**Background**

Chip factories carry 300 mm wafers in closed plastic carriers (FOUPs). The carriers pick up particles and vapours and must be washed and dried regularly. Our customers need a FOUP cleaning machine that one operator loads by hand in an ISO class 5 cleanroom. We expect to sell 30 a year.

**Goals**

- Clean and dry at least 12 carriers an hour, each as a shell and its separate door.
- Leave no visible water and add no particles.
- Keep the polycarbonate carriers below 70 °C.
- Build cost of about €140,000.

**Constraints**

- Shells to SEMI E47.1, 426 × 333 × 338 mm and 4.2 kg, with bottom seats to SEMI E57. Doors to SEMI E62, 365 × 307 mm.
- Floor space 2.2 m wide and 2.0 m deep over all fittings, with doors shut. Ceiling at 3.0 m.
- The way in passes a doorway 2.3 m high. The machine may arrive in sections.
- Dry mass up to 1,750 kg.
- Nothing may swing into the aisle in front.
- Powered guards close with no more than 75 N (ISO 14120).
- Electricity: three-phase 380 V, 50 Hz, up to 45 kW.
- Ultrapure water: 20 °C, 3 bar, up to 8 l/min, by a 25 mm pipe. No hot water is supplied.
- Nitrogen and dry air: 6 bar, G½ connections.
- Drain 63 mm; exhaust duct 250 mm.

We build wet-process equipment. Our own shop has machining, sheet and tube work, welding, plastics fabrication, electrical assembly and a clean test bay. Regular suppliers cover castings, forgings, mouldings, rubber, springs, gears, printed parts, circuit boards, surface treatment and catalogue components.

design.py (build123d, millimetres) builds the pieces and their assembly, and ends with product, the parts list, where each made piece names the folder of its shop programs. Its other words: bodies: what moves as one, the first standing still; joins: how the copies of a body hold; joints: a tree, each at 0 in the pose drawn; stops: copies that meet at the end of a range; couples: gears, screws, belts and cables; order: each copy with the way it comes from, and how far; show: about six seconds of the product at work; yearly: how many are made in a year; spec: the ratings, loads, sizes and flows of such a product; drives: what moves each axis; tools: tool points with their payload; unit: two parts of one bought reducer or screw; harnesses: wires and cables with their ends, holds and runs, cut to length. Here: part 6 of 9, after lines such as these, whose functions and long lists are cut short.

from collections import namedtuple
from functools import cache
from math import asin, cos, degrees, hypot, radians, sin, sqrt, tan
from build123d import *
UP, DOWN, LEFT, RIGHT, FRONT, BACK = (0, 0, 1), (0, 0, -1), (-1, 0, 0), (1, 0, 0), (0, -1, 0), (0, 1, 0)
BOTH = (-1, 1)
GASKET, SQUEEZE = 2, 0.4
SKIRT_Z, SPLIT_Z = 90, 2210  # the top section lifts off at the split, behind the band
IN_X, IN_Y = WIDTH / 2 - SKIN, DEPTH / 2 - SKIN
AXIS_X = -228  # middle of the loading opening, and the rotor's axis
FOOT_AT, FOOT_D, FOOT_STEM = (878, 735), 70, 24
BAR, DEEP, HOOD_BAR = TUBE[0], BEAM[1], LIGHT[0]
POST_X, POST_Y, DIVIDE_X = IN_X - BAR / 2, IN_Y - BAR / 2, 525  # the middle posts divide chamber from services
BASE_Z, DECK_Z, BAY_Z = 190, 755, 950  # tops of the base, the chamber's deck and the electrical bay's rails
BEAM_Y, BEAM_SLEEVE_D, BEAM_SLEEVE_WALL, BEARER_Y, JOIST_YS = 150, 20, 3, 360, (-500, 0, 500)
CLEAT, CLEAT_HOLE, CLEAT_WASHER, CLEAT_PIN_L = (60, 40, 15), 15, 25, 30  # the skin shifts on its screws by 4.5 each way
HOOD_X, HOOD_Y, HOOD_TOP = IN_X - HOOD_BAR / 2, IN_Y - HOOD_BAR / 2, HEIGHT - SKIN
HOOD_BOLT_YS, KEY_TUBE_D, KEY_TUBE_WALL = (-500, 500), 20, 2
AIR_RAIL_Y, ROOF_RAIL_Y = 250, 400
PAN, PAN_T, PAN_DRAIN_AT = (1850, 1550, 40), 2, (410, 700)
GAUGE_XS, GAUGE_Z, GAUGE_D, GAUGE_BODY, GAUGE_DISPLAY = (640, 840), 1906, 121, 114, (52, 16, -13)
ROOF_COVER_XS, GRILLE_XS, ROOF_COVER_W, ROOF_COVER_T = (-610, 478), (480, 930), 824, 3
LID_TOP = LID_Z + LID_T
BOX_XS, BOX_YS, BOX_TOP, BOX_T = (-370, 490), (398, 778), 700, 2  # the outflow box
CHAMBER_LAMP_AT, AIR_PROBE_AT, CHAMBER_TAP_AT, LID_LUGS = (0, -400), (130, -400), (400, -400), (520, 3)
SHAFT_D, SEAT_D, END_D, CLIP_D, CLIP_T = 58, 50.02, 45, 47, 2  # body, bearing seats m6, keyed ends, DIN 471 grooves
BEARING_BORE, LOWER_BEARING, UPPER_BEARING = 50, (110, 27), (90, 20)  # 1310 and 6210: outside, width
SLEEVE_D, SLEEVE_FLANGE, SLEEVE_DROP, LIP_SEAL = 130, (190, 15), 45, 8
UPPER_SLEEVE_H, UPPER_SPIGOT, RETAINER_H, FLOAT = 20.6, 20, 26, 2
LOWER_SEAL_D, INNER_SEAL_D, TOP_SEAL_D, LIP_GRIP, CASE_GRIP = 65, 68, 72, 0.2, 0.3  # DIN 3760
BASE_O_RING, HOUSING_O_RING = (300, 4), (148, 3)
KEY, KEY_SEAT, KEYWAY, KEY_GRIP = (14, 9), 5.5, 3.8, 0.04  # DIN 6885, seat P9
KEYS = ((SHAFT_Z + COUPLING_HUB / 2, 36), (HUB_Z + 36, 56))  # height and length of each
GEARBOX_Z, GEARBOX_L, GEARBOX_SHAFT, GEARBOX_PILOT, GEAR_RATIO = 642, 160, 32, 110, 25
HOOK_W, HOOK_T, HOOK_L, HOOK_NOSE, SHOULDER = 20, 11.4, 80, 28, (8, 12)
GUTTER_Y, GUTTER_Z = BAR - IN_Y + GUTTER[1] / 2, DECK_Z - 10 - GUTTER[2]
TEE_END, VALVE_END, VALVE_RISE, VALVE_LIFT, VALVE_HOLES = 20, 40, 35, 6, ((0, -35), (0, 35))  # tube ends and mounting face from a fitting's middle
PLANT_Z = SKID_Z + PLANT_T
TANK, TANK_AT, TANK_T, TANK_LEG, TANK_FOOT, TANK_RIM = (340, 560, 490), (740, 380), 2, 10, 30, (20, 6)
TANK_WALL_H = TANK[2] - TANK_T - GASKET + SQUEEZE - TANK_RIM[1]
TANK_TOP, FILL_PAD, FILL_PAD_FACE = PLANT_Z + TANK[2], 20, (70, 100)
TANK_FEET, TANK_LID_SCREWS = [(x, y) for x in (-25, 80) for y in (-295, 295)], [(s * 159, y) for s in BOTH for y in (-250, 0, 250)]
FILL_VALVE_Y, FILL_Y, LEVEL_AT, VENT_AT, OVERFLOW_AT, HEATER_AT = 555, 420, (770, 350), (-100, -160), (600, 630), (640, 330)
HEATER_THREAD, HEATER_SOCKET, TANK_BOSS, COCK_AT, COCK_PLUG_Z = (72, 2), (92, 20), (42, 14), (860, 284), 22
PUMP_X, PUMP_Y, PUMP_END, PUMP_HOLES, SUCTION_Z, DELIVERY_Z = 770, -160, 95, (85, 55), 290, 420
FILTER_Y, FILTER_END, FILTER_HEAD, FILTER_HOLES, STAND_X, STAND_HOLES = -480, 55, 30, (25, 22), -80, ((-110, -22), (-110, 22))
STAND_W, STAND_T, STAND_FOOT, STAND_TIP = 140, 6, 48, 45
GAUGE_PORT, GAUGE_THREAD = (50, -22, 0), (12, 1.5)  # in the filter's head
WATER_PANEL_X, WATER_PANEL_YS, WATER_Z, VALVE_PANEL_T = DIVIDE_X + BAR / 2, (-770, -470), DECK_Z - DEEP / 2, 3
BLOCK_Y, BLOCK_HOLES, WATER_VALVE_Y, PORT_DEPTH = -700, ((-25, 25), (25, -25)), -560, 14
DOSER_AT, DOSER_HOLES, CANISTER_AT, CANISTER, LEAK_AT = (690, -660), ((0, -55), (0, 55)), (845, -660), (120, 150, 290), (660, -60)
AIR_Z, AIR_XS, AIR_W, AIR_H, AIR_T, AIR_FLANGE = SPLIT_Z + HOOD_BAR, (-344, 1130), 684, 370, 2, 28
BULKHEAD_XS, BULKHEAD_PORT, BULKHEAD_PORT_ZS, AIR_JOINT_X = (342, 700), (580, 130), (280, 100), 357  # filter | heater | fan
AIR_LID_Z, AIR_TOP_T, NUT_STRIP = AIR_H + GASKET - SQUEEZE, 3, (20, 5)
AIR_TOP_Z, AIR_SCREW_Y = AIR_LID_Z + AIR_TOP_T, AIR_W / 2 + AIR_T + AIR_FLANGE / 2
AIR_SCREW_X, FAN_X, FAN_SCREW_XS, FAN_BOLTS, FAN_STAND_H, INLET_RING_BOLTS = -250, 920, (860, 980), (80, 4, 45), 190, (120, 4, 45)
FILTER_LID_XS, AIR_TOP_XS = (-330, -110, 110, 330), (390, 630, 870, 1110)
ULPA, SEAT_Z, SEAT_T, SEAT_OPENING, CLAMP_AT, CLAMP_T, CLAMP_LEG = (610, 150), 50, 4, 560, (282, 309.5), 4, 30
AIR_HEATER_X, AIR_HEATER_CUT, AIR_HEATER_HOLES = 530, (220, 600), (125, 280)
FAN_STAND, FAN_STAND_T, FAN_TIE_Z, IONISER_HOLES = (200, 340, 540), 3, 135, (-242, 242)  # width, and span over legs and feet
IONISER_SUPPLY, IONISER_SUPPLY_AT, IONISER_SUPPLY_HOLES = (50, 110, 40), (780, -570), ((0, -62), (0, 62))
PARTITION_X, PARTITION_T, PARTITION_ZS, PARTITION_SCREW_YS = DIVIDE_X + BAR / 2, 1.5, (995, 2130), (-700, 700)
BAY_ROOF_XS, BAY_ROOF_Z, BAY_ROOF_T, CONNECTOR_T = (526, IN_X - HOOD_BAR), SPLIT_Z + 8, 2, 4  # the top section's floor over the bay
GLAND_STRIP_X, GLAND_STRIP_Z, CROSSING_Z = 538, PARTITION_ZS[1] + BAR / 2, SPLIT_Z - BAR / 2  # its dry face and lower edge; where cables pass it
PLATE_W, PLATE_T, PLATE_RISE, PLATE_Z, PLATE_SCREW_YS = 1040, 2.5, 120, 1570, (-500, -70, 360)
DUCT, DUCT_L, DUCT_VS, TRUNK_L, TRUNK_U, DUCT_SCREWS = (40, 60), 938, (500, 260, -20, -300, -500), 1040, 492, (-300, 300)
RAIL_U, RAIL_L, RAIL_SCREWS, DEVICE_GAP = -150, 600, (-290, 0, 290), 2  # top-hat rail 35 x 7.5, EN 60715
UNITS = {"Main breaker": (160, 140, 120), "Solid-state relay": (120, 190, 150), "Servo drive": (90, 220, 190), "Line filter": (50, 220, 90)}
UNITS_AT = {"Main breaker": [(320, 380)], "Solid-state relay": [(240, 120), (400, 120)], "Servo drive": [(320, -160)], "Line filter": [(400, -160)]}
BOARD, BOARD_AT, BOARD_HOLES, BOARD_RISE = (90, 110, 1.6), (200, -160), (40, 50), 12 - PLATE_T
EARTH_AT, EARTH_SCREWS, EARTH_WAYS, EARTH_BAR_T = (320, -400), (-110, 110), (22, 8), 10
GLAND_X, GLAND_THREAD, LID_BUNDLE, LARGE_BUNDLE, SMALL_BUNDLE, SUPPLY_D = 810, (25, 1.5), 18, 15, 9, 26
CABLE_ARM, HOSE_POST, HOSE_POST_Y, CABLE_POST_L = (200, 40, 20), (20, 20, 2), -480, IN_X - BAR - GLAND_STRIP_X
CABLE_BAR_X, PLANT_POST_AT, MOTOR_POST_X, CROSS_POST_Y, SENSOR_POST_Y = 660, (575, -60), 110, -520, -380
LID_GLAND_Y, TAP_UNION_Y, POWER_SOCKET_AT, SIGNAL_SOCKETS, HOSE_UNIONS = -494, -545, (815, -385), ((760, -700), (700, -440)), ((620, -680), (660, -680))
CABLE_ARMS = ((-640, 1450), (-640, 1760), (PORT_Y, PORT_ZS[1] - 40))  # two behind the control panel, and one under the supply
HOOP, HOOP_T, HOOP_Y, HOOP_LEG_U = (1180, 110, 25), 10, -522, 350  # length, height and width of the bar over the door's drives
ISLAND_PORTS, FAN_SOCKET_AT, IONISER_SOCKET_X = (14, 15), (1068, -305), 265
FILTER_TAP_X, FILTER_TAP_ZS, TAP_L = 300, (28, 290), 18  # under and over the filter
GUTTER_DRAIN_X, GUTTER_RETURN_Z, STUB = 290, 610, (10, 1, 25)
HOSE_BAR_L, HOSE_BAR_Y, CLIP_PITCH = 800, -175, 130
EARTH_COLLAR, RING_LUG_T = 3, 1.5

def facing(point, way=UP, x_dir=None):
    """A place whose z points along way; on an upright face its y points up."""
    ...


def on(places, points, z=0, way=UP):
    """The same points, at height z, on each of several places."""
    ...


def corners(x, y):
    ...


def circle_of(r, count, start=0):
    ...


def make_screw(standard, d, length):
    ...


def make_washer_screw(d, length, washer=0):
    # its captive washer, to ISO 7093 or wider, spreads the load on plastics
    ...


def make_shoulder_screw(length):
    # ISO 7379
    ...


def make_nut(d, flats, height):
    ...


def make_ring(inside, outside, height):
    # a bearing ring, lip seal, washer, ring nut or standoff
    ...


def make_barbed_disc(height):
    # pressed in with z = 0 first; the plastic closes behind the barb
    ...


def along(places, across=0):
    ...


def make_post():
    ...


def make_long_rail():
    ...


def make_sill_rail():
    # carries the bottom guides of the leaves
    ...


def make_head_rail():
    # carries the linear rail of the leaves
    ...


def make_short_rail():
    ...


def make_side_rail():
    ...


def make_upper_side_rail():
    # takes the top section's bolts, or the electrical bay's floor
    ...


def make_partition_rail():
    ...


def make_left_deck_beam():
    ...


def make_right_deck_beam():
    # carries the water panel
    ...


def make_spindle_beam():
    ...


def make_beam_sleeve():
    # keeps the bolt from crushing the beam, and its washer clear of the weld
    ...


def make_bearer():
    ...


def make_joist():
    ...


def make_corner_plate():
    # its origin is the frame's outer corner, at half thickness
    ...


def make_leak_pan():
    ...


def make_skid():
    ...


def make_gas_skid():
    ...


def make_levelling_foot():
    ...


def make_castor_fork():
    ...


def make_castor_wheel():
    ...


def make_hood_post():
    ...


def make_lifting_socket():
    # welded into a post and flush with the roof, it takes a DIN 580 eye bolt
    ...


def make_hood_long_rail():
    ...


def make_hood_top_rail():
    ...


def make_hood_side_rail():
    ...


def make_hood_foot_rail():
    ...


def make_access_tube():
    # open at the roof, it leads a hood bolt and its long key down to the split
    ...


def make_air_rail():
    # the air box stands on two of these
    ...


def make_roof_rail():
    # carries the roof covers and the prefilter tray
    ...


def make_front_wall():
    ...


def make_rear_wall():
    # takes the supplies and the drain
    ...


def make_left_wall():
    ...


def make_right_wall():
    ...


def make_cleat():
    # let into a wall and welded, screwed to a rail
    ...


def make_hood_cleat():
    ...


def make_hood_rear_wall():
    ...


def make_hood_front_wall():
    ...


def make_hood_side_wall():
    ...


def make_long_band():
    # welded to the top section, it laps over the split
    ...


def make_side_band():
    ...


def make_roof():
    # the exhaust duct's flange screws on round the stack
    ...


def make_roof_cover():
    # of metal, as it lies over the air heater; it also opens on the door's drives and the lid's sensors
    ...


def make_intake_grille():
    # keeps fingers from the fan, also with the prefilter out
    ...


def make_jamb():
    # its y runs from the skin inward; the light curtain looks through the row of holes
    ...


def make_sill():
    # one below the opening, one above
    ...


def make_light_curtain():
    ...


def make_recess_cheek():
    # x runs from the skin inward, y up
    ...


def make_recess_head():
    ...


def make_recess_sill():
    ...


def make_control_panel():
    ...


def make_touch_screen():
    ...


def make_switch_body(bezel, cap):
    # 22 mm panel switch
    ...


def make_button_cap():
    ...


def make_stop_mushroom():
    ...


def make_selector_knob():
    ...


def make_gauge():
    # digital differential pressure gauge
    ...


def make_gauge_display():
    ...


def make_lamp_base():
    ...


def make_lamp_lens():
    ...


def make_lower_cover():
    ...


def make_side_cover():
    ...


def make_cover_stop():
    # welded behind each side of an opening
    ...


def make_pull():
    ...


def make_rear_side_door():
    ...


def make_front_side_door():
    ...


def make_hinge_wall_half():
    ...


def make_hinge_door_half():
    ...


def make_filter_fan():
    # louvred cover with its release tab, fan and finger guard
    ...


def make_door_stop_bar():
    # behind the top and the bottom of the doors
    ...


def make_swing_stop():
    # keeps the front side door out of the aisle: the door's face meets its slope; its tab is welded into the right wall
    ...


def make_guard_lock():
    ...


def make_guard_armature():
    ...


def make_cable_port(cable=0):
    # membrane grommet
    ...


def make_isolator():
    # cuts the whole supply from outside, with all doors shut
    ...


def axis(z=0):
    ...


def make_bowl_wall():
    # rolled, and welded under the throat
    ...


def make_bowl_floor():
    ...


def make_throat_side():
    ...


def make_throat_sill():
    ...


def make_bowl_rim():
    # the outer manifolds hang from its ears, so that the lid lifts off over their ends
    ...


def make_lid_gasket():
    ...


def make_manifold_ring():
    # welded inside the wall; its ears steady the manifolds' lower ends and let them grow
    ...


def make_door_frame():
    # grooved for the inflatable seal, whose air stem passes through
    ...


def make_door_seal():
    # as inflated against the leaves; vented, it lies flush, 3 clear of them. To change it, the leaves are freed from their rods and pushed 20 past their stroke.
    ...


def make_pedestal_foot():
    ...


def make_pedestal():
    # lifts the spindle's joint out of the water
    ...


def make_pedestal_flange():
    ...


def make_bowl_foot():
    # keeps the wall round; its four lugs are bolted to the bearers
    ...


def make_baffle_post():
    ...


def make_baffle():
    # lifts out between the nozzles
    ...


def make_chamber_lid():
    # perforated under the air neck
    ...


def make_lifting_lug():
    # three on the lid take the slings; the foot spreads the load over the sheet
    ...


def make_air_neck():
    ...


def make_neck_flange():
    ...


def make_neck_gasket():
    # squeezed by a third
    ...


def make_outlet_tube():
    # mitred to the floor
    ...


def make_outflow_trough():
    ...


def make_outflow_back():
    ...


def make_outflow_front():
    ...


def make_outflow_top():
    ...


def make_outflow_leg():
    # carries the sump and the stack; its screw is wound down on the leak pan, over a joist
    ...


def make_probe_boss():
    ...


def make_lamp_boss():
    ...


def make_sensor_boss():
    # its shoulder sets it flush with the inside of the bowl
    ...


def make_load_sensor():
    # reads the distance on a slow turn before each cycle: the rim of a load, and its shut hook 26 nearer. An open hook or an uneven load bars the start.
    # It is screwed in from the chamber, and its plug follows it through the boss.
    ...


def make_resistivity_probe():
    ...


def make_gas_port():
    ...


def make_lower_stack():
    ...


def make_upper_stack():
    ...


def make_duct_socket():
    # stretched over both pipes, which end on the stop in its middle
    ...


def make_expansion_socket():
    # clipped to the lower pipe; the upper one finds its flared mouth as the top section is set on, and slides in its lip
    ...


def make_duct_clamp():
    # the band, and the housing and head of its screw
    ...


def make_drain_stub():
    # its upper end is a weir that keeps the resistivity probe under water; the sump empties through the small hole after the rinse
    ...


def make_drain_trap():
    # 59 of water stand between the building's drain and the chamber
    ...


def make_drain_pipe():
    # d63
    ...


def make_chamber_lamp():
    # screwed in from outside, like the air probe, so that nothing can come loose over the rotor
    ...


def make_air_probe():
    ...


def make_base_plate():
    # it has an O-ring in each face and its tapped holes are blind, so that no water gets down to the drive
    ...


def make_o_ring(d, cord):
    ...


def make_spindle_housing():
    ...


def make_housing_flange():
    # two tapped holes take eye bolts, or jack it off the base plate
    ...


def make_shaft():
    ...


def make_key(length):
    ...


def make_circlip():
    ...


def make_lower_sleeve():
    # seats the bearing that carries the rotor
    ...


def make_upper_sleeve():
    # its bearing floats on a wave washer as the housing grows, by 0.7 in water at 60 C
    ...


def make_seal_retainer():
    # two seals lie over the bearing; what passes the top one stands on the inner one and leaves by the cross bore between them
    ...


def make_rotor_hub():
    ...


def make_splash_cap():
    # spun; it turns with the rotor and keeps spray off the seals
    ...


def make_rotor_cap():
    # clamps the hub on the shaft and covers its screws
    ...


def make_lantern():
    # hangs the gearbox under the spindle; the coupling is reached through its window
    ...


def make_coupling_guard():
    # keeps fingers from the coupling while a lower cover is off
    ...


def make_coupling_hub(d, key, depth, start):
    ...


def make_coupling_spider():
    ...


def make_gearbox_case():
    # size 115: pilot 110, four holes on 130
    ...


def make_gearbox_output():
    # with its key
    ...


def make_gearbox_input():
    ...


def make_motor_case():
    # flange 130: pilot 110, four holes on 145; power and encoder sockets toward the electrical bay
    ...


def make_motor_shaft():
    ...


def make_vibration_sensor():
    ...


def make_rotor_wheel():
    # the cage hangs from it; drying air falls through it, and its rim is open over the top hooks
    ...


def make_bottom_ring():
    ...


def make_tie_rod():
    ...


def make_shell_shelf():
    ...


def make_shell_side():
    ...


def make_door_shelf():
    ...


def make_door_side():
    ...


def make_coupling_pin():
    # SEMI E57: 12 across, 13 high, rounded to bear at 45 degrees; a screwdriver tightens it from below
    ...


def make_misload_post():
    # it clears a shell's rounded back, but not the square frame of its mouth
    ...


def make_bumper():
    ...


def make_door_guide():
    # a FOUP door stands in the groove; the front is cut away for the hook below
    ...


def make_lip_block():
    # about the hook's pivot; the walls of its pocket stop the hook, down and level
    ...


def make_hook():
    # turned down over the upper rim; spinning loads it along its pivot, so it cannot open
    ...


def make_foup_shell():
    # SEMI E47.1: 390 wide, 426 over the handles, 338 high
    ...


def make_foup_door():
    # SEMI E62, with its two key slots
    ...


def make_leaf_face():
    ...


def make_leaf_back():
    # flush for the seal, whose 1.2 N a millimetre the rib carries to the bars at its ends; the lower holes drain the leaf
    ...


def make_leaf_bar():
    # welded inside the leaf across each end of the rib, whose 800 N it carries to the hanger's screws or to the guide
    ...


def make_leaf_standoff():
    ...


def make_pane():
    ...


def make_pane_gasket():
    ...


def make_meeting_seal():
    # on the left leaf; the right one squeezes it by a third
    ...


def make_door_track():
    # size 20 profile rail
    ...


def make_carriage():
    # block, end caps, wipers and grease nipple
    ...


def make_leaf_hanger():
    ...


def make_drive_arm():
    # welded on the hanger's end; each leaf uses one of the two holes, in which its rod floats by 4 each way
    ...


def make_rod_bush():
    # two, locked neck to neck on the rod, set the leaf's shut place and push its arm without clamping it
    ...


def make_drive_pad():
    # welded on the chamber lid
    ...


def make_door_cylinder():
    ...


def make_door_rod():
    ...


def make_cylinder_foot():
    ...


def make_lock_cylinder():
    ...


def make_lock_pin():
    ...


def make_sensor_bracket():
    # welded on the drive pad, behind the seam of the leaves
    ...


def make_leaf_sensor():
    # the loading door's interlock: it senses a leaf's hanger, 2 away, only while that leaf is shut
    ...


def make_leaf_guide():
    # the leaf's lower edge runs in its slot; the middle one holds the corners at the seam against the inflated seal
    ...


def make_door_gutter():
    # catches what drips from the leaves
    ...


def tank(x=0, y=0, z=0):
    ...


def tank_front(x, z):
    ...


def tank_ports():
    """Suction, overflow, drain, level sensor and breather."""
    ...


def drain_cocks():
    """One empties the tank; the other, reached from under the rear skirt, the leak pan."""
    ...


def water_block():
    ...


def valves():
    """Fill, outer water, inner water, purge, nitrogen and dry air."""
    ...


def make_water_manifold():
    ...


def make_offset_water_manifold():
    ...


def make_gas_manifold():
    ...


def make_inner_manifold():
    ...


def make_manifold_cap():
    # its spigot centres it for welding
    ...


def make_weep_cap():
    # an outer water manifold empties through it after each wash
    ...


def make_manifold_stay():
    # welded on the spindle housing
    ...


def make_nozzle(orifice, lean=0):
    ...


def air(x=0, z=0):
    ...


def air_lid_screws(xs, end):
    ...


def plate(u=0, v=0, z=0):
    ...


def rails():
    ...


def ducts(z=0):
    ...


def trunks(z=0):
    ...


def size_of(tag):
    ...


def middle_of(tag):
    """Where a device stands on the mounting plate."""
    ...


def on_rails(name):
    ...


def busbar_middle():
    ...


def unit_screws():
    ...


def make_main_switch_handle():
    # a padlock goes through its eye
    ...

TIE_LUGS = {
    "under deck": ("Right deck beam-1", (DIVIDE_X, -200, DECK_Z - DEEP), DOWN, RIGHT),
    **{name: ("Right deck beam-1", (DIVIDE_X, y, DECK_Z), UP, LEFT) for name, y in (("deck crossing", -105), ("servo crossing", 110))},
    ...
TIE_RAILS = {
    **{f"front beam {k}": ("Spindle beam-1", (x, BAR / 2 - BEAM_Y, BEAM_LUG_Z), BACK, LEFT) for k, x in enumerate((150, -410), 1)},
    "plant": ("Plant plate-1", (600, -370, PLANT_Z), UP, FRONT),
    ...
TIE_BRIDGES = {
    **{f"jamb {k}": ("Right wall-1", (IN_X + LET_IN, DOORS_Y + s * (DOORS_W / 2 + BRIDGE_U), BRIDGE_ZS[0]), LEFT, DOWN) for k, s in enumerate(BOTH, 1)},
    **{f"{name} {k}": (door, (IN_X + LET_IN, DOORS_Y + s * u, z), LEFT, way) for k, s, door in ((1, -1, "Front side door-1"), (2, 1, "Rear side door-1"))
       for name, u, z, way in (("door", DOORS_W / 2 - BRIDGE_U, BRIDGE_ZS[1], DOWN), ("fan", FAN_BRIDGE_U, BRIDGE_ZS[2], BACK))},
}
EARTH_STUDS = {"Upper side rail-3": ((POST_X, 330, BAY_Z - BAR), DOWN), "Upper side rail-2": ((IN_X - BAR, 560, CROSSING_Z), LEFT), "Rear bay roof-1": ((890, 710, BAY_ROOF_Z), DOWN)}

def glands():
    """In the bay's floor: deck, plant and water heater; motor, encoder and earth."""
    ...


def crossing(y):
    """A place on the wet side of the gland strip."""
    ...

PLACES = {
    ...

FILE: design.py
    "Tank rim": [tank(z=TANK_WALL_H)],
    "Tank gasket": [tank(z=TANK_WALL_H + TANK_RIM[1] - SQUEEZE / 2)],
    "Heater socket": on([tank_front(*HEATER_AT)], [(0, 0)], 0, DOWN),
    "Tank boss": on(tank_ports() + [Pos(*PAN_DRAIN_AT, BASE_Z)], [(0, 0)], 0, DOWN),
    "Tank lid": [tank(z=TANK[2] - TANK_T)],
    "Fill valve pad": on(valves()[:1], [(0, 0)], -VALVE_RISE),
    "Tank lid screw": on([Pos(*TANK_AT, TANK_TOP)], TANK_LID_SCREWS),
    "Tank screw": on([tank()], TANK_FEET, TANK_T),
    "Tank connector": tank_ports()[:1],
    "Overflow check valve": tank_ports()[1:2],
    "Water heater": [tank_front(*HEATER_AT)],
    "Level sensor": tank_ports()[3:4],
    "Tank breather": tank_ports()[4:],
    "Drain cock": drain_cocks(),
    "Drain cock plug": on(drain_cocks(), [(0, 0)], COCK_PLUG_Z, BACK),
    "Water pump": [Pos(PUMP_X, PUMP_Y, PLANT_Z)],
    "Pump screw": on([Pos(PUMP_X, PUMP_Y, PLANT_Z)], corners(*PUMP_HOLES), 10),
    "Filter stand": [Pos(PUMP_X, FILTER_Y, PLANT_Z)],
    "Filter stand screw": on([Pos(PUMP_X, FILTER_Y, PLANT_Z)], STAND_HOLES, STAND_T),
    "Water filter": [Pos(PUMP_X, FILTER_Y, WATER_Z)],
    "Water gauge": [Pos(PUMP_X, FILTER_Y, WATER_Z) * facing(GAUGE_PORT, RIGHT)],
    "Water filter screw": on([Pos(PUMP_X, FILTER_Y, WATER_Z + FILTER_HEAD)], corners(*FILTER_HOLES), STAND_T),
    "Water panel": [facing((WATER_PANEL_X, BLOCK_Y, WATER_Z), RIGHT)],
    "Water block": [water_block()],
    "Water block screw": on([water_block()], BLOCK_HOLES, VALVE_RISE),
    "Block connector": [water_block() * facing(Vector(way) * VALVE_RISE, way) for way in (BACK, FRONT)],
    "Check valve": [water_block() * facing(Vector(way) * VALVE_RISE, way) for way in (UP, RIGHT)],
    "Injection valve": [water_block() * facing((-VALVE_RISE, 0, 0), LEFT)],
    "Dosing pump": [Pos(*DOSER_AT, PLANT_Z)],
    "Dosing pump screw": on([Pos(*DOSER_AT, PLANT_Z)], DOSER_HOLES, 6),
    "Canister tray": [Pos(*CANISTER_AT, PLANT_Z)],
    "Canister": [Pos(*CANISTER_AT, PLANT_Z + PAN_T)],
    "Leak sensor": [Pos(*LEAK_AT, PLANT_Z)],
    # Drying air unit, measured from the rotor's axis
    "Air box": [air()],
    "Air box end": [air(AIR_XS[0] + AIR_T) * Rot(0, 0, 180), air(AIR_XS[1] - AIR_T)],
    "Long tapped strip": on([air()], [(0, s * AIR_SCREW_Y) for s in BOTH], AIR_H - AIR_T - NUT_STRIP[1] / 2),
    "Short tapped strip": [air(x + s * AIR_FLANGE / 2, AIR_H - AIR_T - NUT_STRIP[1] / 2) * Rot(0, 0, 90) for x, s in zip(AIR_XS, BOTH)],
    "Filter bulkhead": [air(BULKHEAD_XS[0])],

    "Fan bulkhead": [air(BULKHEAD_XS[1])],
    "Filter seat": [air(0, SEAT_Z)],
    "Air box screw": on([air(AIR_SCREW_X, AIR_T)], [(0, s * AIR_RAIL_Y) for s in BOTH]),
    "ULPA filter": [air(0, SEAT_Z + SEAT_T)],
    "Filter stud": on([air(0, SEAT_Z + 180)], corners(*CLAMP_AT)),
    "Filter clamp": [air(0, SEAT_Z + SEAT_T + ULPA[1]) * Rot(0, 0, turn) * Pos(CLAMP_AT[0], 0) for turn in (180, 0)],
    "Filter nut": on([air(0, SEAT_Z + SEAT_T + ULPA[1])], corners(*CLAMP_AT), CLAMP_T),
    "Air box gasket": [air(0, AIR_H - SQUEEZE / 2)],
    "Filter lid": [air(0, AIR_LID_Z)],
    "Filter lid screw": on([air(0, AIR_LID_Z)], air_lid_screws(FILTER_LID_XS, 0), AIR_T),
    "Air box top": [air(0, AIR_LID_Z)],
    "Air top screw": on([air(0, AIR_LID_Z)], air_lid_screws(AIR_TOP_XS, 1), AIR_TOP_T),
    "Air heater": [air(AIR_HEATER_X, AIR_TOP_Z)],
    "Air heater screw": on([air(AIR_HEATER_X, AIR_TOP_Z)], corners(*AIR_HEATER_HOLES), 3),
    "Fan stand": [air(FAN_X, AIR_T)],
    "Fan stand screw": on([air(x, AIR_T + FAN_STAND_T) for x in FAN_SCREW_XS], [(0, s * AIR_RAIL_Y) for s in BOTH]),
    "Fan stator": [air(FAN_X, AIR_T + FAN_STAND_H)],
    "Fan impeller": [air(FAN_X, AIR_T + FAN_STAND_H)],
    "Fan screw": on([air(FAN_X, AIR_T + FAN_STAND_H)], circle_of(*FAN_BOLTS), -FAN_STAND_T, DOWN),
    "Inlet ring": [air(FAN_X, AIR_TOP_Z)],
    "Inlet ring screw": on([air(FAN_X, AIR_TOP_Z)], circle_of(*INLET_RING_BOLTS), 1.5),
    "Ioniser": [air(0, AIR_T)],
    "Ioniser supply": [Pos(*IONISER_SUPPLY_AT, BAY_ROOF_Z + CONNECTOR_T)],
    "Ioniser screw": on([air(0, AIR_T)], along(IONISER_HOLES), 3) + on([Pos(*IONISER_SUPPLY_AT, BAY_ROOF_Z + CONNECTOR_T)], IONISER_SUPPLY_HOLES, 3),
    "Prefilter tray": [Pos(sum(GRILLE_XS) / 2, 0, HOOD_TOP - HOOD_BAR)],
    "Prefilter": [Pos(sum(GRILLE_XS) / 2, 0, HOOD_TOP - HOOD_BAR)],
    "Intake seal": [Pos(sum(GRILLE_XS) / 2, 0, AIR_Z + AIR_TOP_Z)],
    # Electrical bay
    "Partition": [Pos(PARTITION_X, 0, BAY_Z)],
    "Partition screw": [facing((PARTITION_X + PARTITION_T, y, z), RIGHT) for y in PARTITION_SCREW_YS for z in PARTITION_ZS],
    "Bay floor screw": [Pos(HOOD_X, y, BAY_Z + PARTITION_T) for y in HOOD_BOLT_YS],
    "Gland strip": [facing((GLAND_STRIP_X, 0, CROSSING_Z), RIGHT)],
    "Connector plate": [Pos(0, 0, BAY_ROOF_Z)],
    "Middle bay roof": [Pos(0, 0, BAY_ROOF_Z)],
    "Rear bay roof": [Pos(0, 0, BAY_ROOF_Z)],
    "Mounting plate": [plate()],
    "Mounting plate screw": [facing((PARTITION_X + PARTITION_T + PLATE_T, y, z), RIGHT) for y in PLATE_SCREW_YS for z in PARTITION_ZS],
    "Top-hat rail": rails(),
    "Top-hat rail screw": on(rails(), along(RAIL_SCREWS), 1),
    "Wiring duct": ducts(),
    "Wiring trunk": trunks(),
    "Duct screw": on(ducts() + trunks(), along(DUCT_SCREWS), 2),
    "Wiring duct lid": ducts(DUCT[1]),
    "Wiring trunk lid": trunks(DUCT[1]),
    "Unit screw": on([plate()], unit_screws(), 4),
    "Earth bar": [plate(*EARTH_AT)],
    "Earth bar screw": on([plate(*EARTH_AT)], along(EARTH_SCREWS), 10),
    "Board standoff": on([plate(*BOARD_AT)], corners(*BOARD_HOLES), -PLATE_T),
    "Interface board": [plate(*BOARD_AT, BOARD_RISE)],
    "Board screw": on([plate(*BOARD_AT, BOARD_RISE)], corners(*BOARD_HOLES), BOARD[2]),
    "Residual current breaker": on_rails("Residual current breaker"),
    "Power breaker": on_rails("Power breaker"),
    "Drive breaker": on_rails("Drive breaker"),
    "Control breaker": on_rails("Control breaker"),
    "Power supply": on_rails("Power supply"),
    "Heater contactor": on_rails("Heater contactor"),
    "Drive contactor": on_rails("Drive contactor"),
    "Temperature limiter": on_rails("Temperature limiter"),
    "Safety relay": on_rails("Safety relay"),
    "PLC": on_rails("PLC"),
    "PLC module": on_rails("PLC module"),
    "Signal terminals": on_rails("Signal terminals"),
    "Power terminals": on_rails("Power terminals"),
    "Main breaker": on([plate()], UNITS_AT["Main breaker"]),
    "Main switch handle": on([plate()], UNITS_AT["Main breaker"], UNITS["Main breaker"][2]),
    "Solid-state relay": on([plate()], UNITS_AT["Solid-state relay"]),
    "Servo drive": on([plate()], UNITS_AT["Servo drive"]),
    "Line filter": on([plate()], UNITS_AT["Line filter"]),
    "Busbar": [plate(busbar_middle(), middle_of("F1")[1] + size_of("F1")[1] / 2)],
    # What holds cables and hoses
    "Tie lug": [facing(*place) for carrier, *place in TIE_LUGS.values()],
    "Tie rail": [facing(*place) for carrier, *place in TIE_RAILS.values()],
    "Tie bridge": [facing(*place) for carrier, *place in TIE_BRIDGES.values()],
    "Cable arm": [Pos(IN_X, y, z) for y, z in CABLE_ARMS],
    "Hose post": [Pos(-POST_X, HOSE_POST_Y, (DECK_Z + SPLIT_Z - BAR) / 2) * Rot(0, 90, 0)],
    "Sensor post": [Pos(DIVIDE_X, SENSOR_POST_Y, sum(PARTITION_ZS) / 2) * Rot(0, 90, 0)],
    "Cable post": [facing((*PLANT_POST_AT, PLANT_Z + CABLE_POST_L / 2), RIGHT, UP), facing((MOTOR_POST_X, BEAM_Y, DECK_Z - DEEP - CABLE_POST_L / 2), RIGHT, UP), Pos(GLAND_STRIP_X + CABLE_POST_L / 2, CROSS_POST_Y, CROSSING_Z)],
    "Cable bar": [facing((CABLE_BAR_X, 0, BAY_Z - BAR - HOSE_POST[1] / 2), UP, BACK)],
    "Hose bar": [facing((AXIS_X + GUTTER_DRAIN_X, HOSE_BAR_Y, DECK_Z - DEEP - HOSE_POST[1] / 2), UP, BACK)],
    "Cable hoop": [facing((AXIS_X, HOOP_Y, LID_TOP), FRONT)],
    "Large gland": glands()[:3],
    "Small gland": glands()[3:],
    "Lid gland": [crossing(LID_GLAND_Y)],
    "Gland nut": on(glands(), [(0, 0)], -PARTITION_T, DOWN) + on([air(0, AIR_T)], [FAN_SOCKET_AT]),
    "Fan socket": on([air()], [FAN_SOCKET_AT], 0, DOWN),
    "Power socket": on([Pos(0, 0, BAY_ROOF_Z)], [POWER_SOCKET_AT], CONNECTOR_T),
    "Lamp socket": on([Pos(0, 0, BAY_ROOF_Z)], SIGNAL_SOCKETS[:1], CONNECTOR_T),
    "Ioniser socket": on([Pos(0, 0, BAY_ROOF_Z)], SIGNAL_SOCKETS[1:], CONNECTOR_T),
    "Hose union": on([Pos(0, 0, BAY_ROOF_Z)], HOSE_UNIONS, CONNECTOR_T) + [crossing(TAP_UNION_Y)],
    "Pressure tap": [air() * facing((FILTER_TAP_X, -AIR_W / 2 - AIR_T, z), FRONT) for z in FILTER_TAP_ZS] + on([axis(LID_TOP)], [CHAMBER_TAP_AT]),
    "Hose stub": [facing((AXIS_X + GUTTER_DRAIN_X, GUTTER_Y, GUTTER_Z), DOWN), facing((AXIS_X + GUTTER_DRAIN_X, BOX_YS[0], GUTTER_RETURN_Z), FRONT)],
    "Earth stud": [facing(*place) for place in EARTH_STUDS.values()],
    "Earth nut": [facing(*place) * Pos(0, 0, EARTH_COLLAR + RING_LUG_T) for place in EARTH_STUDS.values()],
}

# Screws and fittings of one size are one article, however many places they serve
ARTICLES = {
    "Cap screw M5x10": ("Coupling guard screw", "Tank lid screw", "Unit screw"),
    "Cap screw M5x16": ("Track screw", "Earth bar screw", "Isolator screw"),
    "Cap screw M6x12": ("Lid screw", "Cylinder foot screw", "Filter stand screw", "Dosing pump screw",
                        "Air box screw", "Fan stand screw", "Partition screw", "Mounting plate screw"),
    "Cap screw M6x16": ("Valve screw", "Regulator screw", "Water filter screw"),
    "Cap screw M8x25": ("Gearbox screw", "Motor screw"),
    "Button screw M4x8": ("Ioniser screw", "Top-hat rail screw", "Duct screw", "Screen screw"),
    "Button screw M5x12": ("Roof cover screw", "Grille screw", "Filter lid screw", "Air top screw", "Air heater screw", "Inlet ring screw"),
    "Hexagon screw M6x12": ("Baffle screw", "Gas panel screw"),
    "Wall screw": ("Cleat screw", "Hood cleat screw"),
    "Hinge screw": ("Hinge wall screw", "Hinge door screw"),
    "Cap screw M8x16": ("Lug screw", "Castor screw", "Tank screw", "Pump screw"),
    "Cap screw M10x35": ("Hub screw", "Housing screw"),
    "Hexagon screw M8x25": ("Tie rod screw", "Leg screw", "Bay floor screw"),
    "Tapping screw": ("Curtain screw", "Armature screw"),
    "Recessed pull": ("Cover pull", "Door pull"),
    "Jet nozzle": ("Gas jet", "Inner jet"),
    "Manifold tee": ("Main tee", "Inner tee"),
    "Manifold elbow": ("Main elbow", "Inner elbow"),
    "Pipe grommet": ("Riser grommet", "Overflow grommet", "Fill grommet"),
    "Male connector": ("Tank connector", "Block connector"),
}
PLACES |= {article: [at for name in sets for at in PLACES[name]] for article, sets in ARTICLES.items()}

if __name__ == "__main__":
    assembly = Compound(children=[
        *[at * make_post() for at in PLACES["Post"]],  # Post
        *[at * make_long_rail() for at in PLACES["Long rail"]],  # Long rail
        *[at * make_sill_rail() for at in PLACES["Sill rail"]],  # Sill rail
        *[at * make_head_rail() for at in PLACES["Head rail"]],  # Head rail
        *[at * make_short_rail() for at in PLACES["Short rail"]],  # Short rail
        *[at * make_side_rail() for at in PLACES["Side rail"]],  # Side rail
        *[at * make_upper_side_rail() for at in PLACES["Upper side rail"]],  # Upper side rail
        *[at * make_partition_rail() for at in PLACES["Partition rail"]],  # Partition rail
        *[at * make_left_deck_beam() for at in PLACES["Left deck beam"]],  # Left deck beam
        *[at * make_right_deck_beam() for at in PLACES["Right deck beam"]],  # Right deck beam
        *[at * make_spindle_beam() for at in PLACES["Spindle beam"]],  # Spindle beam
        *[at * make_beam_sleeve() for at in PLACES["Beam sleeve"]],  # Beam sleeve
        *[at * make_bearer() for at in PLACES["Bearer"]],  # Bearer
        *[at * make_joist() for at in PLACES["Joist"]],  # Joist
        *[at * make_corner_plate() for at in PLACES["Corner plate"]],  # Corner plate
        *[at * make_leak_pan() for at in PLACES["Leak pan"]],  # Leak pan
        *[at * make_skid() for at in PLACES["Skid"]],  # Skid
        *[at * make_gas_skid() for at in PLACES["Gas skid"]],  # Gas skid
        *[at * make_levelling_foot() for at in PLACES["Levelling foot"]],  # Levelling foot
        *[at * make_nut(FOOT_STEM, 36, 12) for at in PLACES["Foot nut"]],  # Foot nut
        *[at * make_castor_fork() for at in PLACES["Castor fork"]],  # Castor fork
        *[at * make_castor_wheel() for at in PLACES["Castor wheel"]],  # Castor wheel
        *[at * make_hood_post() for at in PLACES["Hood post"]],  # Hood post
        *[at * make_lifting_socket() for at in PLACES["Lifting socket"]],  # Lifting socket
        *[at * make_hood_long_rail() for at in PLACES["Hood long rail"]],  # Hood long rail
        *[at * make_hood_top_rail() for at in PLACES["Hood top rail"]],  # Hood top rail
        *[at * make_hood_side_rail() for at in PLACES["Hood side rail"]],  # Hood side rail
        *[at * make_hood_foot_rail() for at in PLACES["Hood foot rail"]],  # Hood foot rail
        *[at * make_air_rail() for at in PLACES["Air rail"]],  # Air rail
        *[at * make_roof_rail() for at in PLACES["Roof rail"]],  # Roof rail
        *[at * make_screw("ISO4762", 8, 50) for at in PLACES["Hood bolt"]],  # Hood bolt
        *[at * make_access_tube() for at in PLACES["Access tube"]],  # Access tube
        *[at * make_front_wall() for at in PLACES["Front wall"]],  # Front wall
        *[at * make_rear_wall() for at in PLACES["Rear wall"]],  # Rear wall
        *[at * make_left_wall() for at in PLACES["Left wall"]],  # Left wall
        *[at * make_right_wall() for at in PLACES["Right wall"]],  # Right wall
        *[at * make_cleat() for at in PLACES["Cleat"]],  # Cleat
        *[at * make_shoulder_screw(CLEAT_PIN_L) for at in PLACES["Cleat pin"]],  # Cleat pin
        *[at * make_washer_screw(6, 25, CLEAT_WASHER) for at in PLACES["Wall screw"]],  # Wall screw
        *[at * make_hood_cleat() for at in PLACES["Hood cleat"]],  # Hood cleat
        *[at * make_hood_front_wall() for at in PLACES["Hood front wall"]],  # Hood front wall
        *[at * make_hood_rear_wall() for at in PLACES["Hood rear wall"]],  # Hood rear wall
        *[at * make_hood_side_wall() for at in PLACES["Hood side wall"]],  # Hood side wall
        *[at * make_long_band() for at in PLACES["Long band"]],  # Long band
        *[at * make_side_band() for at in PLACES["Side band"]],  # Side band
        *[at * make_roof() for at in PLACES["Roof"]],  # Roof
        *[at * make_roof_cover() for at in PLACES["Roof cover"]],  # Roof cover
        *[at * make_intake_grille() for at in PLACES["Intake grille"]],  # Intake grille
        *[at * make_screw("ISO7380", 5, 12) for at in PLACES["Button screw M5x12"]],  # Button screw M5x12
        *[at * make_jamb() for at in PLACES["Jamb"]],  # Jamb
        *[at * make_sill() for at in PLACES["Sill"]],  # Sill
        *[at * make_light_curtain() for at in PLACES["Light curtain sender"]],  # Light curtain sender
        *[at * make_light_curtain() for at in PLACES["Light curtain receiver"]],  # Light curtain receiver
        *[at * make_screw("TAPPING", 4.2, 9.5) for at in PLACES["Tapping screw"]],  # Tapping screw
        *[at * make_recess_cheek() for at in PLACES["Recess cheek"]],  # Recess cheek
        *[at * make_recess_head() for at in PLACES["Recess head"]],  # Recess head
        *[at * make_recess_sill() for at in PLACES["Recess sill"]],  # Recess sill
        *[at * make_control_panel() for at in PLACES["Control panel"]],  # Control panel
        *[at * make_screw("TAPPING", 4.2, 16) for at in PLACES["Panel screw"]],  # Panel screw
        *[at * make_touch_screen() for at in PLACES["Touch screen"]],  # Touch screen
        *[at * make_switch_body(38, 28) for at in PLACES["Green button body"]],  # Green button body
        *[at * make_button_cap() for at in PLACES["Green button"]],  # Green button
        *[at * make_switch_body(38, 28) for at in PLACES["Red button body"]],  # Red button body
        *[at * make_button_cap() for at in PLACES["Red button"]],  # Red button
        *[at * make_switch_body(40, 20) for at in PLACES["Stop button body"]],  # Stop button body
        *[at * make_stop_mushroom() for at in PLACES["Stop mushroom"]],  # Stop mushroom
        *[at * make_switch_body(32, 16) for at in PLACES["Selector body"]],  # Selector body
        *[at * make_selector_knob() for at in PLACES["Selector knob"]],  # Selector knob
        *[at * make_nut(22, 27, 6) for at in PLACES["Switch nut"]],  # Switch nut
        *[at * make_gauge() for at in PLACES["Gauge"]],  # Gauge
        *[at * make_gauge_display() for at in PLACES["Gauge display"]],  # Gauge display
        *[at * make_ring(GAUGE_BODY, 130, 10) for at in PLACES["Gauge nut"]],  # Gauge nut
        *[at * make_lamp_base() for at in PLACES["Lamp base"]],  # Lamp base
        *[at * make_lamp_lens() for at in PLACES["Red lens"]],  # Red lens
        *[at * make_lamp_lens() for at in PLACES["Yellow lens"]],  # Yellow lens
        *[at * make_lamp_lens() for at in PLACES["Green lens"]],  # Green lens
        *[at * make_screw("ISO4762", 5, 20) for at in PLACES["Lamp screw"]],  # Lamp screw
        *[at * make_lower_cover() for at in PLACES["Lower cover"]],  # Lower cover
        *[at * make_side_cover() for at in PLACES["Side cover"]],  # Side cover
        *[at * make_cover_stop() for at in PLACES["Cover stop"]],  # Cover stop
        *[at * make_barbed_disc(5) for at in PLACES["Cover magnet"]],  # Cover magnet
        *[at * make_barbed_disc(3) for at in PLACES["Strike disc"]],  # Strike disc
        *[at * make_pull() for at in PLACES["Recessed pull"]],  # Recessed pull
        *[at * make_front_side_door() for at in PLACES["Front side door"]],  # Front side door
        *[at * make_rear_side_door() for at in PLACES["Rear side door"]],  # Rear side door
        *[at * make_hinge_wall_half() for at in PLACES["Hinge wall half"]],  # Hinge wall half
        *[at * make_hinge_door_half() for at in PLACES["Hinge door half"]],  # Hinge door half
        *[at * make_screw("ISO10642", 5, 16) for at in PLACES["Hinge screw"]],  # Hinge screw
        *[at * make_filter_fan() for at in PLACES["Filter fan"]],  # Filter fan
        *[at * make_door_stop_bar() for at in PLACES["Door stop bar"]],  # Door stop bar
        *[at * make_swing_stop() for at in PLACES["Swing stop"]],  # Swing stop
        *[at * make_guard_lock() for at in PLACES["Guard lock"]],  # Guard lock
        *[at * make_screw("TAPPING", 4.2, 13) for at in PLACES["Guard lock screw"]],  # Guard lock screw
        *[at * make_guard_armature() for at in PLACES["Guard armature"]],  # Guard armature
        *[at * make_cable_port() for at in PLACES["Cable port"]],  # Cable port
        *[at * make_cable_port(SUPPLY_D) for at in PLACES["Supply port"]],  # Supply port
        *[at * make_isolator() for at in PLACES["Isolator"]],  # Isolator
        *[at * make_main_switch_handle() for at in PLACES["Isolator handle"]],  # Isolator handle
        *[at * make_bowl_wall() for at in PLACES["Bowl wall"]],  # Bowl wall
        *[at * make_bowl_floor() for at in PLACES["Bowl floor"]],  # Bowl floor
        *[at * make_throat_side() for at in PLACES["Throat side"]],  # Throat side
        *[at * make_throat_sill() for at in PLACES["Throat sill"]],  # Throat sill
        *[at * make_bowl_rim() for at in PLACES["Bowl rim"]],  # Bowl rim
        *[at * make_manifold_ring() for at in PLACES["Manifold ring"]],  # Manifold ring
        *[at * make_lid_gasket() for at in PLACES["Lid gasket"]],  # Lid gasket
        *[at * make_door_frame() for at in PLACES["Door frame"]],  # Door frame
        *[at * make_door_seal() for at in PLACES["Door seal"]],  # Door seal
        *[at * make_pedestal_foot() for at in PLACES["Pedestal foot"]],  # Pedestal foot
        *[at * make_pedestal() for at in PLACES["Pedestal"]],  # Pedestal
        *[at * make_pedestal_flange() for at in PLACES["Pedestal flange"]],  # Pedestal flange
        *[at * make_ring(13, 24, 2.5) for at in PLACES["Pedestal washer"]],  # Pedestal washer
        *[at * make_screw("ISO4017", 12, 130) for at in PLACES["Pedestal bolt"]],  # Pedestal bolt
        *[at * make_bowl_foot() for at in PLACES["Bowl foot"]],  # Bowl foot
        *[at * make_screw("ISO4762", 8, 16) for at in PLACES["Cap screw M8x16"]],  # Cap screw M8x16
        *[at * make_baffle_post() for at in PLACES["Baffle post"]],  # Baffle post
        *[at * make_baffle() for at in PLACES["Baffle"]],  # Baffle
        *[at * make_screw("ISO4017", 6, 12) for at in PLACES["Hexagon screw M6x12"]],  # Hexagon screw M6x12
        *[at * make_chamber_lid() for at in PLACES["Chamber lid"]],  # Chamber lid
        *[at * make_lifting_lug() for at in PLACES["Lifting lug"]],  # Lifting lug
        *[at * make_screw("ISO4762", 6, 12) for at in PLACES["Cap screw M6x12"]],  # Cap screw M6x12
        *[at * make_air_neck() for at in PLACES["Air neck"]],  # Air neck
        *[at * make_neck_flange() for at in PLACES["Neck flange"]],  # Neck flange
        *[at * make_neck_gasket() for at in PLACES["Neck gasket"]],  # Neck gasket
        *[at * make_outlet_tube() for at in PLACES["Outlet tube"]],  # Outlet tube
        *[at * make_outflow_trough() for at in PLACES["Outflow trough"]],  # Outflow trough
        *[at * make_outflow_back() for at in PLACES["Outflow back"]],  # Outflow back
        *[at * make_outflow_front() for at in PLACES["Outflow front"]],  # Outflow front
        *[at * make_outflow_top() for at in PLACES["Outflow top"]],  # Outflow top
        *[at * make_outflow_leg() for at in PLACES["Outflow leg"]],  # Outflow leg
        *[at * make_probe_boss() for at in PLACES["Probe boss"]],  # Probe boss
        *[at * make_resistivity_probe() for at in PLACES["Resistivity probe"]],  # Resistivity probe
        *[at * make_sensor_boss() for at in PLACES["Sensor boss"]],  # Sensor boss
        *[at * make_load_sensor() for at in PLACES["Load sensor"]],  # Load sensor
        *[at * make_gas_port() for at in PLACES["Gas port"]],  # Gas port
        *[at * make_lower_stack() for at in PLACES["Lower stack"]],  # Lower stack
        *[at * make_upper_stack() for at in PLACES["Upper stack"]],  # Upper stack
        *[at * make_duct_socket() for at in PLACES["Duct socket"]],  # Duct socket
        *[at * make_expansion_socket() for at in PLACES["Expansion socket"]],  # Expansion socket
        *[at * make_duct_clamp() for at in PLACES["Duct clamp"]],  # Duct clamp
        *[at * make_drain_stub() for at in PLACES["Drain stub"]],  # Drain stub
        *[at * make_drain_trap() for at in PLACES["Drain trap"]],  # Drain trap
        *[at * make_drain_pipe() for at in PLACES["Drain pipe"]],  # Drain pipe
        *[at * make_lamp_boss() for at in PLACES["Lamp boss"]],  # Lamp boss
        *[at * make_chamber_lamp() for at in PLACES["Chamber lamp"]],  # Chamber lamp
        *[at * make_air_probe() for at in PLACES["Air probe"]],  # Air probe
        *[at * make_base_plate() for at in PLACES["Base plate"]],  # Base plate
        *[at * make_o_ring(*BASE_O_RING) for at in PLACES["Base O-ring"]],  # Base O-ring
        *[at * make_o_ring(*HOUSING_O_RING) for at in PLACES["Housing O-ring"]],  # Housing O-ring
        *[at * make_screw("ISO4762", 10, 40) for at in PLACES["Base screw"]],  # Base screw
        *[at * make_spindle_housing() for at in PLACES["Spindle housing"]],  # Spindle housing
        *[at * make_housing_flange() for at in PLACES["Housing flange"]],  # Housing flange
        *[at * make_shaft() for at in PLACES["Shaft"]],  # Shaft
        *[at * make_key(KEYS[0][1]) for at in PLACES["Coupling key"]],  # Coupling key
        *[at * make_key(KEYS[1][1]) for at in PLACES["Hub key"]],  # Hub key
        *[at * make_circlip() for at in PLACES["Circlip"]],  # Circlip
        *[at * make_ring(BEARING_BORE, 72, LOWER_BEARING[1]) for at in PLACES["Lower bearing inner"]],  # Lower bearing inner
        *[at * make_ring(72.1, *LOWER_BEARING) for at in PLACES["Lower bearing outer"]],  # Lower bearing outer
        *[at * make_ring(BEARING_BORE, 62.8, UPPER_BEARING[1]) for at in PLACES["Upper bearing inner"]],  # Upper bearing inner
        *[at * make_ring(62.9, *UPPER_BEARING) for at in PLACES["Upper bearing outer"]],  # Upper bearing outer
        *[at * make_lower_sleeve() for at in PLACES["Lower sleeve"]],  # Lower sleeve
        *[at * make_upper_sleeve() for at in PLACES["Upper sleeve"]],  # Upper sleeve
        *[at * make_ring(79, 89, FLOAT) for at in PLACES["Bearing washer"]],  # Bearing washer
        *[at * make_seal_retainer() for at in PLACES["Seal retainer"]],  # Seal retainer
        *[at * make_screw("ISO4762", 6, 55) for at in PLACES["Retainer screw"]],  # Retainer screw
        *[at * make_ring(END_D - LIP_GRIP, LOWER_SEAL_D + CASE_GRIP, LIP_SEAL) for at in PLACES["Lower seal"]],  # Lower seal
        *[at * make_ring(SEAT_D - LIP_GRIP, INNER_SEAL_D + CASE_GRIP, LIP_SEAL) for at in PLACES["Inner seal"]],  # Inner seal
        *[at * make_ring(SEAT_D - LIP_GRIP, TOP_SEAL_D + CASE_GRIP, LIP_SEAL) for at in PLACES["Top seal"]],  # Top seal
        *[at * make_rotor_hub() for at in PLACES["Rotor hub"]],  # Rotor hub
        *[at * make_splash_cap() for at in PLACES["Splash cap"]],  # Splash cap
        *[at * make_screw("ISO4762", 10, 35) for at in PLACES["Cap screw M10x35"]],  # Cap screw M10x35
        *[at * make_rotor_cap() for at in PLACES["Rotor cap"]],  # Rotor cap
        *[at * make_screw("ISO4762", 12, 40) for at in PLACES["Cap screw"]],  # Cap screw
        *[at * make_lantern() for at in PLACES["Lantern"]],  # Lantern
        *[at * make_screw("ISO4762", 8, 40) for at in PLACES["Lantern screw"]],  # Lantern screw
        *[at * make_coupling_guard() for at in PLACES["Coupling guard"]],  # Coupling guard
        *[at * make_screw("ISO4762", 5, 10) for at in PLACES["Cap screw M5x10"]],  # Cap screw M5x10
        *[at * make_coupling_hub(END_D, KEY[0], KEYWAY, 45) for at in PLACES["Upper coupling hub"]],  # Upper coupling hub
        *[at * make_coupling_hub(GEARBOX_SHAFT, 10, 3.3, 0) for at in PLACES["Lower coupling hub"]],  # Lower coupling hub
        *[at * make_coupling_spider() for at in PLACES["Coupling spider"]],  # Coupling spider
        *[at * make_screw("ISO4026", 8, 16) for at in PLACES["Coupling set screw"]],  # Coupling set screw
        *[at * make_gearbox_case() for at in PLACES["Gearbox case"]],  # Gearbox case
        *[at * make_gearbox_output() for at in PLACES["Gearbox output"]],  # Gearbox output
        *[at * make_gearbox_input() for at in PLACES["Gearbox input"]],  # Gearbox input
        *[at * make_screw("ISO4026", 6, 12) for at in PLACES["Input set screw"]],  # Input set screw
        *[at * make_screw("ISO4762", 8, 25) for at in PLACES["Cap screw M8x25"]],  # Cap screw M8x25
        *[at * make_motor_case() for at in PLACES["Motor case"]],  # Motor case
        *[at * make_motor_shaft() for at in PLACES["Motor shaft"]],  # Motor shaft
        *[at * make_vibration_sensor() for at in PLACES["Vibration sensor"]],  # Vibration sensor
        *[at * make_rotor_wheel() for at in PLACES["Rotor wheel"]],  # Rotor wheel
        *[at * make_bottom_ring() for at in PLACES["Bottom ring"]],  # Bottom ring
        *[at * make_tie_rod() for at in PLACES["Tie rod"]],  # Tie rod
        *[at * make_screw("ISO4017", 8, 25) for at in PLACES["Hexagon screw M8x25"]],  # Hexagon screw M8x25
        *[at * make_screw("ISO4017", 6, 22) for at in PLACES["Wheel screw"]],  # Wheel screw
        *[at * make_screw("ISO4017", 6, 14) for at in PLACES["Ring screw"]],  # Ring screw
        *[at * make_shell_shelf() for at in PLACES["Shell shelf"]],  # Shell shelf
        *[at * make_shell_side() for at in PLACES["Shell side"]],  # Shell side
        *[at * make_door_shelf() for at in PLACES["Door shelf"]],  # Door shelf
        *[at * make_door_side() for at in PLACES["Door side"]],  # Door side
        *[at * make_coupling_pin() for at in PLACES["Coupling pin"]],  # Coupling pin
        *[at * make_misload_post() for at in PLACES["Misload post"]],  # Misload post
        *[at * make_washer_screw(6, 50) for at in PLACES["Misload screw"]],  # Misload screw
        *[at * make_bumper() for at in PLACES["Bumper"]],  # Bumper
        *[at * make_screw("ISO4017", 6, 16) for at in PLACES["Bumper screw"]],  # Bumper screw
        *[at * make_door_guide() for at in PLACES["Door guide"]],  # Door guide
        *[at * make_washer_screw(6, 16) for at in PLACES["Door guide screw"]],  # Door guide screw
        *[at * make_lip_block() for at in PLACES["Lip block"]],  # Lip block
        *[at * make_hook() for at in PLACES["Hook"]],  # Hook
        *[at * make_ring(8.4, 16, 0.5) for at in PLACES["Hook washer"]],  # Hook washer
        *[at * make_shoulder_screw(SHOULDER[1]) for at in PLACES["Hook screw"]],  # Hook screw
        *[at * make_foup_shell() for at in PLACES["FOUP shell"]],  # FOUP shell
        *[at * make_foup_door() for at in PLACES["FOUP door"]],  # FOUP door
        *[at * make_leaf_face() for at in PLACES["Leaf face"]],  # Leaf face
        *[at * make_leaf_back() for at in PLACES["Leaf back"]],  # Leaf back
        *[at * make_leaf_bar() for at in PLACES["Leaf bar"]],  # Leaf bar
        *[at * make_leaf_standoff() for at in PLACES["Leaf standoff"]],  # Leaf standoff
        *[at * make_screw("ISO10642", 4, 12) for at in PLACES["Leaf screw"]],  # Leaf screw
        *[at * make_pane() for at in PLACES["Pane"]],  # Pane
        *[at * make_pane_gasket() for at in PLACES["Pane gasket"]],  # Pane gasket
        *[at * make_meeting_seal() for at in PLACES["Meeting seal"]],  # Meeting seal
        *[at * make_door_track() for at in PLACES["Door track"]],  # Door track

        *[at * make_screw("ISO4762", 5, 16) for at in PLACES["Cap screw M5x16"]],  # Cap screw M5x16
        *[at * make_carriage() for at in PLACES["Carriage"]],  # Carriage
        *[at * make_leaf_hanger() for at in PLACES["Leaf hanger"]],  # Leaf hanger
        *[at * make_screw("ISO7380", 5, 16) for at in PLACES["Carriage screw"]],  # Carriage screw
        *[at * make_screw("ISO7380", 6, 20) for at in PLACES["Hanger screw"]],  # Hanger screw
        *[at * make_drive_arm() for at in PLACES["Drive arm"]],  # Drive arm
        *[at * make_drive_pad() for at in PLACES["Drive pad"]],  # Drive pad
        *[at * make_door_cylinder() for at in PLACES["Door cylinder"]],  # Door cylinder
        *[at * make_door_rod() for at in PLACES["Door rod"]],  # Door rod
        *[at * make_rod_bush() for at in PLACES["Rod bush"]],  # Rod bush
        *[at * make_cylinder_foot() for at in PLACES["Cylinder foot"]],  # Cylinder foot
        *[at * make_nut(22, 32, 11) for at in PLACES["Cylinder nut"]],  # Cylinder nut
        *[at * make_lock_cylinder() for at in PLACES["Lock cylinder"]],  # Lock cylinder
        *[at * make_lock_pin() for at in PLACES["Lock pin"]],  # Lock pin
        *[at * make_screw("ISO4762", 5, 55) for at in PLACES["Lock screw"]],  # Lock screw
        *[at * make_sensor_bracket() for at in PLACES["Sensor bracket"]],  # Sensor bracket
        *[at * make_leaf_sensor() for at in PLACES["Leaf sensor"]],  # Leaf sensor
        *[at * make_leaf_guide() for at in PLACES["Leaf guide"]],  # Leaf guide
        *[at * make_washer_screw(8, 55) for at in PLACES["Leaf guide screw"]],  # Leaf guide screw
        *[at * make_door_gutter() for at in PLACES["Door gutter"]],  # Door gutter
        *[at * make_water_manifold() for at in PLACES["Water manifold"]],  # Water manifold
        *[at * make_offset_water_manifold() for at in PLACES["Offset water manifold"]],  # Offset water manifold
        *[at * make_gas_manifold() for at in PLACES["Gas manifold"]],  # Gas manifold
        *[at * make_inner_manifold() for at in PLACES["Inner manifold"]],  # Inner manifold
        *[at * make_manifold_cap() for at in PLACES["Manifold cap"]],  # Manifold cap
        *[at * make_weep_cap() for at in PLACES["Weep cap"]],  # Weep cap
        *[at * make_manifold_stay() for at in PLACES["Manifold stay"]],  # Manifold stay
        *[at * make_nozzle(0.6) for at in PLACES["Straight nozzle"]],  # Straight nozzle
        *[at * make_nozzle(0.6, 25) for at in PLACES["Angled nozzle"]],  # Angled nozzle
        *[at * make_nozzle(0.5) for at in PLACES["Jet nozzle"]],  # Jet nozzle
        *[at * make_nozzle(0.6) for at in PLACES["Inner nozzle"]],  # Inner nozzle
